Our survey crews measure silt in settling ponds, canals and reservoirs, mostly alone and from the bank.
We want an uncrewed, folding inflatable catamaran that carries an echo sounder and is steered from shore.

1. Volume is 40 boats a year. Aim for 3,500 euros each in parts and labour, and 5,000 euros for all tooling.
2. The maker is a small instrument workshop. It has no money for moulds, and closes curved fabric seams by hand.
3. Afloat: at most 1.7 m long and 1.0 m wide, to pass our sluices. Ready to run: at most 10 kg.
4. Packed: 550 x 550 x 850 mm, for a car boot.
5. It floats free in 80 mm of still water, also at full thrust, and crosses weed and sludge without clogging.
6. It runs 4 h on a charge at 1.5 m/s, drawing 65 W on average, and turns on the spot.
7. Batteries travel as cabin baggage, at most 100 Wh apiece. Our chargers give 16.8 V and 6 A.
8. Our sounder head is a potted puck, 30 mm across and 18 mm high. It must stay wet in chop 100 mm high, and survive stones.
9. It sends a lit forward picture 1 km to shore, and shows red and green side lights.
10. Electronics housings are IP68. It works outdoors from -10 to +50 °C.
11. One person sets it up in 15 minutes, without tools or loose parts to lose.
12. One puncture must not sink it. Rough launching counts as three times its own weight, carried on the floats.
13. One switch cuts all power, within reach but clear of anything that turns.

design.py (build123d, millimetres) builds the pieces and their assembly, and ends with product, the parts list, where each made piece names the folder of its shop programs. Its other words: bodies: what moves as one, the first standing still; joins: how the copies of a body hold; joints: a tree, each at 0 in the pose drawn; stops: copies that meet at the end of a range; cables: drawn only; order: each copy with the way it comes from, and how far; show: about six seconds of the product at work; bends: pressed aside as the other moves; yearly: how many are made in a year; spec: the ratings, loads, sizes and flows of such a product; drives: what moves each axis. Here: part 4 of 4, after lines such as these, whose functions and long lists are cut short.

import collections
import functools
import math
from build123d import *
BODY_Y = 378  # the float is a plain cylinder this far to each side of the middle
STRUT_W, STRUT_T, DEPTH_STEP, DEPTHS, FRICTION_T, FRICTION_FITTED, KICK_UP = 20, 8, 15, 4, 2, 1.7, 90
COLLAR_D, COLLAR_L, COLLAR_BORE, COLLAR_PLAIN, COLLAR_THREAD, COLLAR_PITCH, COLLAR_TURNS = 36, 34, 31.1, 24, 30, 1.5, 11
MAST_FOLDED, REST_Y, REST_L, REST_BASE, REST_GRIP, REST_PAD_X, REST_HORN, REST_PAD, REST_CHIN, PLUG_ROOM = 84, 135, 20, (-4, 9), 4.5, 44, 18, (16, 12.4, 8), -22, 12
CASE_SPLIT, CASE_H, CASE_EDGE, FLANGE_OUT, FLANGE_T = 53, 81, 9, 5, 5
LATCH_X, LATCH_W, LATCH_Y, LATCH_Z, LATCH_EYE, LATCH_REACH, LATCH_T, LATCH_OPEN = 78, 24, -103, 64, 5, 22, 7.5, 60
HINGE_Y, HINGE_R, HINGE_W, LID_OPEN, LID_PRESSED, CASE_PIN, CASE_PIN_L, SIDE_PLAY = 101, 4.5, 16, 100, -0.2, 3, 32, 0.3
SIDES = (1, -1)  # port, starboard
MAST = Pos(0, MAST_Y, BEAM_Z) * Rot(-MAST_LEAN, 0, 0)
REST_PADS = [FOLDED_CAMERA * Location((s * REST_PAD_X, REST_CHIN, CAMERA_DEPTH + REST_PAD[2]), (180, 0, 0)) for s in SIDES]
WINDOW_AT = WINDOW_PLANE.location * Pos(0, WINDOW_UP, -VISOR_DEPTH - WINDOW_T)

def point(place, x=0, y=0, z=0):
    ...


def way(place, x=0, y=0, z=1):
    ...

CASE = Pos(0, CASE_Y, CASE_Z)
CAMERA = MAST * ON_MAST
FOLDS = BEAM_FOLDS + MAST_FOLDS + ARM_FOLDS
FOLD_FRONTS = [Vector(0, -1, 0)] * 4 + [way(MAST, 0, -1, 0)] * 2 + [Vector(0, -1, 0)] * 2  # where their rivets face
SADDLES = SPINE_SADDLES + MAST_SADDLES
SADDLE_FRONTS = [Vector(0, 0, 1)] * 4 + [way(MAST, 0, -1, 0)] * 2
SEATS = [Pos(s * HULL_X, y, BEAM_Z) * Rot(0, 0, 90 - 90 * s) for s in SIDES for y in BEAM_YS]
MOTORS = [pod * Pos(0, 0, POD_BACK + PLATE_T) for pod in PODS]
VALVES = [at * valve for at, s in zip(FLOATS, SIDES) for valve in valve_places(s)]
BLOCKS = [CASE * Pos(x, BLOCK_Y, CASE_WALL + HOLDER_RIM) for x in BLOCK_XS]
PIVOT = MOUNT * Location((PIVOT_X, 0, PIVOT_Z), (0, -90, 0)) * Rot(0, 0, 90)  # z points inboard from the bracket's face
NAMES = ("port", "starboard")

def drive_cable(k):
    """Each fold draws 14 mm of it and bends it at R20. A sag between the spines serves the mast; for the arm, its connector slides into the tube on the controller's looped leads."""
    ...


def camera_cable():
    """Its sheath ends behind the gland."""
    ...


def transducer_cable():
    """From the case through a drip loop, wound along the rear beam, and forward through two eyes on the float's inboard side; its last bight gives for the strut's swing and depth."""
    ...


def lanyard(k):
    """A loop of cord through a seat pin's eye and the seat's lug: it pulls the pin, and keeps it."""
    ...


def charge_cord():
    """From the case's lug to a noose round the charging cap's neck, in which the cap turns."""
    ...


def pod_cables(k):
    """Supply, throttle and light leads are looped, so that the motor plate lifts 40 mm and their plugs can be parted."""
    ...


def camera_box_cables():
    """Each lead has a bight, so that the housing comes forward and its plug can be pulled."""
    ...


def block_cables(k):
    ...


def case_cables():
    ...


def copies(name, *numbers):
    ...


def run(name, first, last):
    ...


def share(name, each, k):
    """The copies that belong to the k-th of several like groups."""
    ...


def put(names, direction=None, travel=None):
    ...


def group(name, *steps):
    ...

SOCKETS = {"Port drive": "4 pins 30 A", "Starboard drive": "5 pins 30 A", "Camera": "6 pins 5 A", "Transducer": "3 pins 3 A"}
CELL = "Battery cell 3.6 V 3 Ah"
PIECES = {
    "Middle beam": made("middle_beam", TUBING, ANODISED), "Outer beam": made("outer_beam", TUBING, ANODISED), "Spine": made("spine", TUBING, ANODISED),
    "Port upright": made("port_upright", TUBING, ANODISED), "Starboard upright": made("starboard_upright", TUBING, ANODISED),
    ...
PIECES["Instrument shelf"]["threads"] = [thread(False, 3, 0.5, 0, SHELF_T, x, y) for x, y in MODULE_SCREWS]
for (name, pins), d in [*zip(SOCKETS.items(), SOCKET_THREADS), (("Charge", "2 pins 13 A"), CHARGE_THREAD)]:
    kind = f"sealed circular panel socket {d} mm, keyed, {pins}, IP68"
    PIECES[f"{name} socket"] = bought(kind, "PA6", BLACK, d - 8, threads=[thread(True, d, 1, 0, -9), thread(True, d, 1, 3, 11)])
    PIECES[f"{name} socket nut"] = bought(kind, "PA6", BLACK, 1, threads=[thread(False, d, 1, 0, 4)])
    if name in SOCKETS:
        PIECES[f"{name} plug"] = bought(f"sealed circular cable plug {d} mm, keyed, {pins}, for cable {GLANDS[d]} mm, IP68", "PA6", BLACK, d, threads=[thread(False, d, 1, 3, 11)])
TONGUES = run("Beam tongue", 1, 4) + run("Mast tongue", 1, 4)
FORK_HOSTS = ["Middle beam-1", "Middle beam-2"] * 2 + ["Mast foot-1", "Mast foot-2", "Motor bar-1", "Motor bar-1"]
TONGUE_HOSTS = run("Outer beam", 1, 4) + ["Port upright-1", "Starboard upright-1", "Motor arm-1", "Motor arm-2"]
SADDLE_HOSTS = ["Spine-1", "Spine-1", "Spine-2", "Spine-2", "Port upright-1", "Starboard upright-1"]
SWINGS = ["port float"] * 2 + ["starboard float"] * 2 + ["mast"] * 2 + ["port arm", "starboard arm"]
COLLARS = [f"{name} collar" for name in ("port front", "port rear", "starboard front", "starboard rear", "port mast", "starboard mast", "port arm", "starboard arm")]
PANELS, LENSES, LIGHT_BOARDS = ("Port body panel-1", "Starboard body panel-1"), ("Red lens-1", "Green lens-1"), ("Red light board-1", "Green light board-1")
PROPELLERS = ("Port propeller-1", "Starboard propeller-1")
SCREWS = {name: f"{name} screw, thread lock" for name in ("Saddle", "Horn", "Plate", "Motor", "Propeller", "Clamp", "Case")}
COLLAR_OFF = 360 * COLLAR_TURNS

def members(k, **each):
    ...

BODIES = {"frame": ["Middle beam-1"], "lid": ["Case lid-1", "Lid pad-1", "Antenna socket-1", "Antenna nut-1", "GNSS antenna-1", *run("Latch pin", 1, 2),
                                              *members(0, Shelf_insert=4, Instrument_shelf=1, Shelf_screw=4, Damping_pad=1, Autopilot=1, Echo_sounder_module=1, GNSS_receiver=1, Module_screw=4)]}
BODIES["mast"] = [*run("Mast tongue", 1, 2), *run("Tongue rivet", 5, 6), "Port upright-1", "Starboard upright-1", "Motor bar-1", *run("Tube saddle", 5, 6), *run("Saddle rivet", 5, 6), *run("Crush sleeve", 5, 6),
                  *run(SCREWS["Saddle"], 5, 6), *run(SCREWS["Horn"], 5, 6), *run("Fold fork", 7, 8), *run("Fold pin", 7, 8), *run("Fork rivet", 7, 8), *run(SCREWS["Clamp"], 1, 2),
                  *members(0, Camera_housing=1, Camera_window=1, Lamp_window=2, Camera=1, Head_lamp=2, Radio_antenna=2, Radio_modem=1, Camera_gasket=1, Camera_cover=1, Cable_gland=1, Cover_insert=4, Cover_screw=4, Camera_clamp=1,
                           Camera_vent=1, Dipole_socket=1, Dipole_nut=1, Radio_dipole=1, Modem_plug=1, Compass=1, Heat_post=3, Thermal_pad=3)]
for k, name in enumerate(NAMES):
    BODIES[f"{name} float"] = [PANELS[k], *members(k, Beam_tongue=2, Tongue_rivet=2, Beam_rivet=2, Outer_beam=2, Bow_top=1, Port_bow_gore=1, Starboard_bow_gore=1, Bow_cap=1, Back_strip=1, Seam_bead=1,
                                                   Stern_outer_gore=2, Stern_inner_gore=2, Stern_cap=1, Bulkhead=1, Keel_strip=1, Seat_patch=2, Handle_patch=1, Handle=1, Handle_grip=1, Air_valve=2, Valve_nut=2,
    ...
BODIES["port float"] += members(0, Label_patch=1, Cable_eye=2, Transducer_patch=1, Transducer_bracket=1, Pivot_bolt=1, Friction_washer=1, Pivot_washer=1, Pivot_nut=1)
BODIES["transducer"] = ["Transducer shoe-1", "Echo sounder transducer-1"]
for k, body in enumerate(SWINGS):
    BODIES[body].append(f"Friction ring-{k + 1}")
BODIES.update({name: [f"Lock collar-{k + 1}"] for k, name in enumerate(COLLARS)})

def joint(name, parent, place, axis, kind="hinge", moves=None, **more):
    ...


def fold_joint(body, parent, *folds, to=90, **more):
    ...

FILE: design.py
# To pack the boat, the transducer's cable is unwound, the floats are pulled off, and arms and mast are folded; the propellers stay on, their blades along the arms. Each fold is given alone
JOINTS = [
    fold_joint("port float", "frame", 0, 1, lifted=True), fold_joint("starboard float", "frame", 2, 3, lifted=True),
    fold_joint("mast", "frame", 4, 5, to=MAST_FOLDED), fold_joint("port arm", "mast", 6), fold_joint("starboard arm", "mast", 7),
    joint("transducer", "port float", point(PIVOT), (1, 0, 0), range=[0, KICK_UP], holds_by=["Friction washer-1", "Transducer shoe-1"]),
    *[joint(f"{name} propeller", f"{name} arm", point(at), (0, s, 0)) for name, at, s in zip(NAMES, MOTORS, SIDES)],
    *[joint(name, body, point(at), way(at), "screw", pitch=COLLAR_PITCH, range=[0, COLLAR_OFF], holds_by=[f"Friction ring-{k + 1}", f"Lock collar-{k + 1}"])
      for k, (name, body, at) in enumerate(zip(COLLARS, SWINGS, FOLDS))],
    joint("lid", "frame", point(CASE, 0, HINGE_Y, CASE_SPLIT), (-1, 0, 0), range=[LID_PRESSED, LID_OPEN], after={f"{name} latch": LATCH_OPEN for name in NAMES}, holds_by="hand"),
    *[joint(f"{name} latch", "lid", point(CASE, s * LATCH_X, LATCH_Y, LATCH_Z), (-1, 0, 0), range=[0, LATCH_OPEN], after={"lid": LID_PRESSED}, holds_by=[f"Case latch-{k + 1}", "Case base-1"])
      for k, (name, s) in enumerate(zip(NAMES, SIDES))],
]


def joined(host, how, names):
    return [[name, host, how] for name in names]


# The brass inserts are knurled and melted in
JOINS = [
    *[[f"Fold fork-{k + 1}", host, "glue"] for k, host in enumerate(FORK_HOSTS)], *[[a, b, "glue"] for a, b in zip(TONGUES, TONGUE_HOSTS)],  # epoxy, and a rivet
    *[[f"Tube saddle-{k + 1}", host, "glue"] for k, host in enumerate(SADDLE_HOSTS)], *[[f"Fold pin-{k}", f"Fold fork-{k}", "press"] for k in range(1, 9)],
    *[[rivet, host, "stake"] for rivet, sheet, spine in zip(run("Deck rivet", 1, 8), ["Slat-1"] * 2 + ["Slat-2"] * 2 + ["Case tray-1"] * 4, run("Spine", 1, 2) * 4) for host in (sheet, spine)],
    *[[f"Seat pin-{k}", f"Outer beam-{k}", "snap"] for k in range(1, 5)], *[[f"Beam seat-{k}", f"Seat patch-{k}", "glue"] for k in range(1, 5)],
    *joined(PANELS[0], "glue", ["Label patch-1", "Transducer patch-1", *run("Cable eye", 1, 2)]), ["Transducer bracket-1", "Transducer patch-1", "glue"], ["Echo sounder transducer-1", "Transducer shoe-1", "glue"],
    *[[f"Rest rivet-{k}", host, "stake"] for k in (1, 2) for host in ("Mast rest-1", f"Spine-{k}")], *joined("Mast rest-1", "glue", run("Rest pad", 1, 2)),
    *joined("Camera housing-1", "glue", members(0, Camera_window=1, Lamp_window=2, Camera=1, Head_lamp=2, Radio_antenna=2, Compass=1)), *joined("Camera housing-1", "press", run("Cover insert", 1, 4)),
    *joined("Camera cover-1", "glue", ["Radio modem-1", *run("Heat post", 1, 3)]),  # modem and posts with heat-conducting epoxy
    *[[f"Thermal pad-{k}", f"Heat post-{k}", "glue"] for k in range(1, 4)], ["Modem plug-1", "Radio modem-1", "press"],
    *joined("Case base-1", "press", members(0, Hinge_pin=2, Case_insert=2, Board_insert=6)), *joined("Case lid-1", "press", members(0, Latch_pin=2, Shelf_insert=4)),
    *joined("Case base-1", "glue", ["Battery cradle-1", "Lid gasket-1"]), ["Lid pad-1", "Case lid-1", "glue"], *joined("Damping pad-1", "glue", ["Autopilot-1", "Instrument shelf-1"]),
]
for k in range(2):
    n = k + 1
    bow, outer, inner = members(k, Bow_top=1, Port_bow_gore=1, Starboard_bow_gore=1), share("Stern outer gore", 2, k), share("Stern inner gore", 2, k)
    JOINS += [*joined(PANELS[k], "glue", [*bow, *outer, *inner, *members(k, Seam_bead=1, Bulkhead=1, Keel_strip=1, Back_strip=1, Seat_patch=2, Handle_patch=1, Ring_pad=4)]),
              *joined(bow[0], "glue", [*bow[1:], f"Bow eye-{n}"]), [*bow[1:], "glue"], *joined(f"Bow cap-{n}", "glue", bow), *joined(f"Seam bead-{n}", "glue", [bow[1 + k], outer[1], f"Bulkhead-{n}"]),
              *[join for gore in outer for join in joined(gore, "glue", inner)], *joined(f"Stern cap-{n}", "glue", outer + inner),
              [f"Handle-{n}", f"Handle patch-{n}", "sew"], [f"Handle grip-{n}", f"Handle-{n}", "glue"],
              *joined(f"Mast foot-{n}", "glue", members(k, Spine=1, Cable_bush=1)), *joined(f"Motor pod-{n}", "glue", [f"Motor arm-{n}", LENSES[k], LIGHT_BOARDS[k]]),
              *joined(f"Motor pod-{n}", "press", share("Pod insert", 4, k)), [f"Light plug-{n}", f"Speed controller-{n}", "press"],
              *joined(f"Motor plate-{n}", "glue", members(k, Speed_controller=1, Lead_grommet=1))]  # the controller with thermal tape, which peels off for a change of motor
for k in range(len(BLOCKS)):
    cells, links, ends = share(CELL, 8, k), share("Link strip", 3, k), share("End strip", 2, k)
    JOINS += [*[join for holder in share("Cell holder", 2, k) for join in joined(holder, "glue", cells)], [f"Battery protection board-{k + 1}", f"Cell holder-{2 * k + 2}", "glue"],
              [f"Block sole-{k + 1}", links[0], "glue"], [f"Block cap-{k + 1}", f"Cell holder-{2 * k + 2}", "glue"],
              [f"Cell holder-{2 * k + 1}", "Case base-1", "rests"],  # the lid's pad keeps a block down; it lifts out for air travel
              *[join for strip, some in zip(links + ends, (cells[:4], cells[4:], cells[2:6], cells[6:], cells[:2])) for join in joined(strip, "weld", some)]]  # spot welds from one side

TOP, AFT, PORT, ALOFT, AHEAD = Vector(0, 0, 1), Vector(0, 1, 0), Vector(1, 0, 0), way(MAST), way(CAMERA)


def fold_steps(k):
    at, n = FOLDS[k], k + 1
    return [group(f"fold {n}", put(f"Fold fork-{n}"), put(TONGUES[k], way(at), 20), put(f"Fold pin-{n}", way(at, 1, 0, 0), 30),
                  put(f"Friction ring-{n}", way(at), 55), put(f"Lock collar-{n}", way(at), 75)),
            put(f"@fold {n}", way(at), 35), put(f"Fork rivet-{n}", FOLD_FRONTS[k], 15)]


def tube_steps(k):
    return [put(TONGUE_HOSTS[k], way(FOLDS[k]), 35), put(f"Tongue rivet-{k + 1}", FOLD_FRONTS[k], 15)]


def saddle_steps(k):
    return [put(f"Tube saddle-{k + 1}", way(SADDLES[k]), 35), put([f"Saddle rivet-{k + 1}", *copies(SCREWS["Horn"], k + 1)], SADDLE_FRONTS[k], 15)]


def saddle_screw_steps(direction, *numbers):
    return [put(copies("Crush sleeve", *numbers), direction, 30), put(copies(SCREWS["Saddle"], *numbers), direction, 45)]


def spine_group(k):
    return group(f"{NAMES[k]} spine", put(f"Spine-{k + 1}"), put(f"Mast foot-{k + 1}", AFT, 100), put(f"Foot rivet-{2 * k + 1}", PORT, 15), put(f"Foot rivet-{2 * k + 2}", -PORT, 15),
                 put(f"Cable bush-{k + 1}", -AFT, 20), *saddle_steps(2 * k), *saddle_steps(2 * k + 1))


def transducer_steps():
    return [put("Transducer patch-1", -PORT, 15), group("bracket", put("Transducer bracket-1"), put("Pivot bolt-1", PORT, 35)), put("@bracket", -PORT, 15), put("Friction washer-1", -PORT, 25),
            group("transducer", put("Transducer shoe-1"), put("Echo sounder transducer-1", -TOP, 25)), put("@transducer", -PORT, 25), put("Pivot washer-1", -PORT, 15), put("Pivot nut-1", -PORT, 15)]


def float_steps(k):
    n, name, outward = k + 1, NAMES[k], way(VALVES[2 * k])
    extras = [put("Label patch-1", outward, 20), *transducer_steps(), put(run("Cable eye", 1, 2), -PORT, 15)] if k == 0 else []
    nuts = [{"put": [nut], "path": [list(outward * -30), list(AFT * s * BODY_Y)]} for nut, s in zip(share("Valve nut", 2, k), (-1, 1))]
    ends = [group(f"{name} bow", put(f"Starboard bow gore-{n}"), put(f"Port bow gore-{n}", PORT - TOP - AFT, 30), put(f"Bow top-{n}", TOP - AFT, 40), put(f"Bow cap-{n}", -AFT, 30)),
            group(f"{name} stern", put(share("Stern inner gore", 2, k)), *[put(gore, TOP * s, 30) for gore, s in zip(share("Stern outer gore", 2, k), SIDES)], put(f"Stern cap-{n}", AFT, 30)),
            put(f"@{name} bow", -AFT, 40), put(f"@{name} stern", AFT, 30)]
    return [group(f"{name} handle", put(f"Handle-{n}"), {"put": [f"Handle grip-{n}"], "along": f"Handle-{n}"}, put(f"Handle patch-{n}", -TOP, 10)),  # sewn before it is bonded, so that no stitch pierces the float
            group(f"{name} float", put(PANELS[k]), put(f"Seam bead-{n}", AFT, 2 * BODY_Y + 5), put(f"Bulkhead-{n}", -AFT, BODY_Y), put(share("Air valve", 2, k), outward, 30), *nuts, *ends, put(f"Keel strip-{n}", -TOP, 20),
                  put(members(k, Seat_patch=2, Back_strip=1, Bow_eye=1), TOP, 40), put(f"@{name} handle", TOP, 30), put(share("Beam seat", 2, k), TOP, 30),
                  *[put(members(2 * k + half, Ring_pad=2, D_ring=2), PORT * s, 20) for half, s in enumerate(SIDES)], *extras),
            put(f"@{name} float", PORT * SIDES[k], 130), put(share("Seat pin", 2, k), TOP, 45)]


def drive_steps(k):
    n, name = k + 1, NAMES[k]
    return [group(f"{name} pod", put(f"Motor pod-{n}"), put(share("Pod insert", 4, k), AFT, 10), put(LIGHT_BOARDS[k], -AFT, 40), put(LENSES[k], -AFT, 40)),
            put(f"@{name} pod", PORT * SIDES[k], 40), put(f"Pod rivet-{n}", AFT, 15),
            {"put": members(k, Pod_plug=1, Pod_socket=1), "path": [list(PORT * SIDES[k] * 19), list(AFT * 35)]},
            group(f"{name} drive", put(members(k, Motor_base=1, Motor_stator=1, Motor_bearing=2, Motor_bell=1, Motor_circlip=1)), put(f"Motor plate-{n}", -AFT, 10),
                  put(share(SCREWS["Motor"], 4, k), -AFT, 12), put(members(k, Speed_controller=1, Lead_grommet=1), -AFT, 12), put(f"Light plug-{n}", -AFT, 10)),
            put(f"@{name} drive", AFT, 20), put(share(SCREWS["Plate"], 4, k), AFT, 40)]


def block_steps(k):
    links = share("Link strip", 3, k)
    return [group(f"block {k + 1}", put(f"Cell holder-{2 * k + 1}"), put(share(CELL, 8, k), TOP, 15), put(f"Cell holder-{2 * k + 2}", TOP, 15), put(links[:2], -TOP, 10),
                  put([links[2], *share("End strip", 2, k)], TOP, 10), put(f"Battery protection board-{k + 1}", TOP, 10),
                  put(f"Block sole-{k + 1}", -TOP, 10), put(f"Block cap-{k + 1}", TOP, 10)), put(f"@block {k + 1}", TOP, 80)]


FACING = way(CAMERA * WINDOW_AT)
# The cables are drawn through the tubes as the mast grows, and their plugs are wired afterwards; the steps leave them out
ORDER = [
    put("Middle beam-1"), spine_group(0), put("@port spine", AFT, 20), spine_group(1), put("@starboard spine", AFT, 20), *saddle_screw_steps(-AFT, 1, 3),
    put("Middle beam-2", AFT, 20), *saddle_screw_steps(AFT, 2, 4), put([*run("Slat", 1, 2), "Case tray-1", "Mast rest-1"], TOP, 30),
    put(run("Deck rivet", 1, 8) + run("Rest rivet", 1, 2), TOP, 35), put(run("Rest pad", 1, 2), way(REST_PADS[0]), 10),
    *[step for k in range(6) for step in fold_steps(k) + tube_steps(k)], put(run("Beam rivet", 1, 8), AFT, 15), *saddle_steps(4), *saddle_steps(5),
    put("Motor bar-1", ALOFT, 20), *saddle_screw_steps(ALOFT, 5, 6), *[step for k in (6, 7) for step in fold_steps(k) + tube_steps(k)], *drive_steps(0), *drive_steps(1),
    group("camera cover", put("Camera cover-1"), put(["Cable gland-1", "Dipole socket-1"], AHEAD, 15), put("Dipole nut-1", -AHEAD, 12), put("Camera vent-1", -AHEAD, 10),
          put(["Radio modem-1", *run("Heat post", 1, 3)], AHEAD, 10), put(run("Thermal pad", 1, 3), AHEAD, 10), put("Modem plug-1", -PORT, 5)),
    group("camera box", put("Camera housing-1"), put(run("Cover insert", 1, 4), -AHEAD, 10), put("Camera-1", -FACING, 40),
          {"put": run("Head lamp", 1, 2), "path": [list(FACING * -10), list(AHEAD * -35)]}, put([*run("Radio antenna", 1, 2), "Compass-1"], -AHEAD, 35),
          put(["Camera window-1", *run("Lamp window", 1, 2)], FACING, 10), put("Camera gasket-1", -AHEAD, 10), put("@camera cover", -AHEAD, 20), put(run("Cover screw", 1, 4), -AHEAD, 25)),
    put("@camera box", AHEAD, 20), put("Camera clamp-1", -AHEAD, 20), put(run(SCREWS["Clamp"], 1, 2), -AHEAD, 35), put("Radio dipole-1", -AHEAD, 10),
    group("shelf", put("Instrument shelf-1"), put(["Damping pad-1", "Echo sounder module-1", "GNSS receiver-1"], -TOP, 10), put(["Autopilot-1", *run("Module screw", 1, 4)], -TOP, 20)),
    group("lid", put("Case lid-1"), put(["Lid pad-1", "Antenna socket-1", *run("Shelf insert", 1, 4)], -TOP, 40), put("Antenna nut-1", TOP, 15), put("GNSS antenna-1", TOP, 15),
          put("@shelf", -TOP, 30), put(run("Shelf screw", 1, 4), -TOP, 30)),
    group("case", put("Case base-1"), put(run("Case insert", 1, 2), -TOP, 15), put(run("Board insert", 1, 6), TOP, 60), put("Membrane vent-1", -AFT, 15),
          {"put": ["Vent nut-1"], "path": [[0, 10, 0], [0, 0, 40]]}, {"put": ["Isolator switch-1"], "path": [[15, 0, 0], [0, 0, 50]]}, put("Isolator boot-1", -PORT, 15),
          put("Charge socket-1", -PORT, 25), {"put": ["Charge socket nut-1"], "path": [[15, 0, 0], [0, 0, 50]]}, put("Charge socket cap-1", -PORT, 15),
          put([f"{name} socket-1" for name in SOCKETS], AFT, 25), {"put": [f"{name} socket nut-1" for name in SOCKETS], "path": [[0, -15, 0], [0, 0, 50]]},
          put(["Battery cradle-1"], TOP, 60), put("Power board-1", TOP, 60), put(run("Board screw", 1, 6), TOP, 60), *[step for k in range(len(BLOCKS)) for step in block_steps(k)],
          put("Lid gasket-1", TOP, 10), put("@lid", TOP, 40), put("Hinge pin-1", PORT, 45), put("Hinge pin-2", -PORT, 45),
          {"put": run("Case latch", 1, 2), "path": [[0, 0, -2], [0, -20, 0]]},
          put("Latch pin-1", PORT, 45), put("Latch pin-2", -PORT, 45)),
    put("@case", TOP, 40), put(run(SCREWS["Case"], 1, 2), -TOP, 35), put(["Camera plug-1", "Transducer plug-1"], AFT, 15),
    *[{"put": [f"{name.title()} drive plug-1"], "path": [[0, 10, 0], [-4 * s, 0, 0], [0, 0, 30]]} for name, s in zip(NAMES, SIDES)], *float_steps(0), *float_steps(1),
    put(list(PROPELLERS), AFT, 15), put(run("Propeller washer", 1, 2), AFT, 10), put(run(SCREWS["Propeller"], 1, 4), AFT, 20),
]

product = {
    "name": "Inflatable catamaran uncrewed survey boat with two air propellers",
    "yearly": 40,
    "pieces": PIECES,
    "bodies": BODIES,
    "joins": JOINS,
    "joints": JOINTS,
    "stops": [{"joint": "lid", "at": LID_OPEN, "between": ["Case lid-1", "Case base-1"]},
              *[{"joint": f"{name} latch", "at": LATCH_OPEN, "between": [f"Case latch-{k + 1}", "Case lid-1"]} for k, name in enumerate(NAMES)],
              *[{"joint": f"{SWINGS[k]} fold", "at": 90, "between": [TONGUES[k], f"Fold fork-{k + 1}"]} for k in (0, 2, 6, 7)],
              {"joint": "mast fold", "at": MAST_FOLDED, "between": ["Camera housing-1", "Rest pad-1"]},
              *[{"joint": "transducer", "at": at, "between": ["Transducer shoe-1", "Transducer bracket-1"]} for at in (0, KICK_UP)]],
    "bends": [["Lid gasket-1", "Case lid-1"], *[["Lid pad-1", cap] for cap in run("Block cap", 1, len(BLOCKS))]],  # they give as the latches go over their crests
    # Direct drive at 16.5 mNm/A: 14 N of thrust each at the rated torque and 5500 rpm, 19 N at the peak and 6400 rpm on a full battery
    "drives": [{"joint": f"{name} propeller", "by": [f"Motor stator-{k + 1}", f"Motor bell-{k + 1}"], "rated": 0.26, "peak": 0.35, "speed": 6400 * 6} for k, name in enumerate(NAMES)],
    # Rails, all behind the blocks' protection boards (20 A each) and the isolator, which cuts the drives and everything else:
    #   14.4 V, 37 A at most: four blocks of 6 Ah -> power board -> M4 terminals and 6 mm2 leads to the isolator -> shunt -> three fuses
    #   14.4 V, 18 A, twice: 25 A blade fuse -> socket, 30 A -> drive cable (twisted, 2 x 2.5 and 2 x 0.25 mm2, FEP cores in a silicone sheath, 180 C; the signal's ground has a fusible resistor)
    #     In the tubes it warms by 30 K at 18 A, and by 85 K at the 27.5 A that the fuse may hold. The leads at both its ends are the same 2.5 mm2 FEP cores.
    #     -> connector in the pod -> speed controller, 35 A, set to draw 18 A at most and to coast -> three leads to the motor, 22 A at the peak
    #   9 V, 1 A: 3 A fuse and converter on the power board -> camera socket and cable -> modem, camera, compass and both lamps; and -> sounder module -> socket and cable -> transducer
    #   5 V, 1 A: the same fuse and a second converter -> autopilot -> GNSS receiver -> coaxial lead -> antenna
    #   5 V, 0.06 A: each speed controller's outlet -> its light board
    #   16.8 V, 6 A from the charger, with the lid shut and the isolator off: charge socket -> 8 A fuse on the power board -> a lead to each block's charge inlet, which passes no current outward
    # The autopilot reads current and voltage from the power board, and sends the throttle pulses and the modem's data through it.
    # The compass sits in the camera box, clear of the cells and the drives' plugs, and reports on a CAN pair of the camera cable.
    "cables": [drive_cable(0), drive_cable(1), camera_cable(), transducer_cable(), *pod_cables(0), *pod_cables(1), *camera_box_cables(),
               *[lead for k in range(len(BLOCKS)) for lead in block_cables(k)], *case_cables(), *[lanyard(k) for k in range(len(SEATS))], charge_cord()],
    "order": ORDER,
    "show": [{"light": True, "seconds": 0.5},
             {"move": {"port propeller": 1800, "starboard propeller": 1800}, "seconds": 2.5, "steady": True},
             {"move": {"port propeller": 1800, "starboard propeller": 2880}, "seconds": 1.5, "steady": True},
             {"move": {"port propeller": 2880, "starboard propeller": 3960}, "seconds": 1.5, "steady": True}],
    "spec": {"size": [900, 1500, None], "grams": 8500, "volts": 14.4, "watts": 65, "run_hours": 4, "ip": 68, "use": "boat, outdoor, wet", "celsius": [-10, 50]},
}
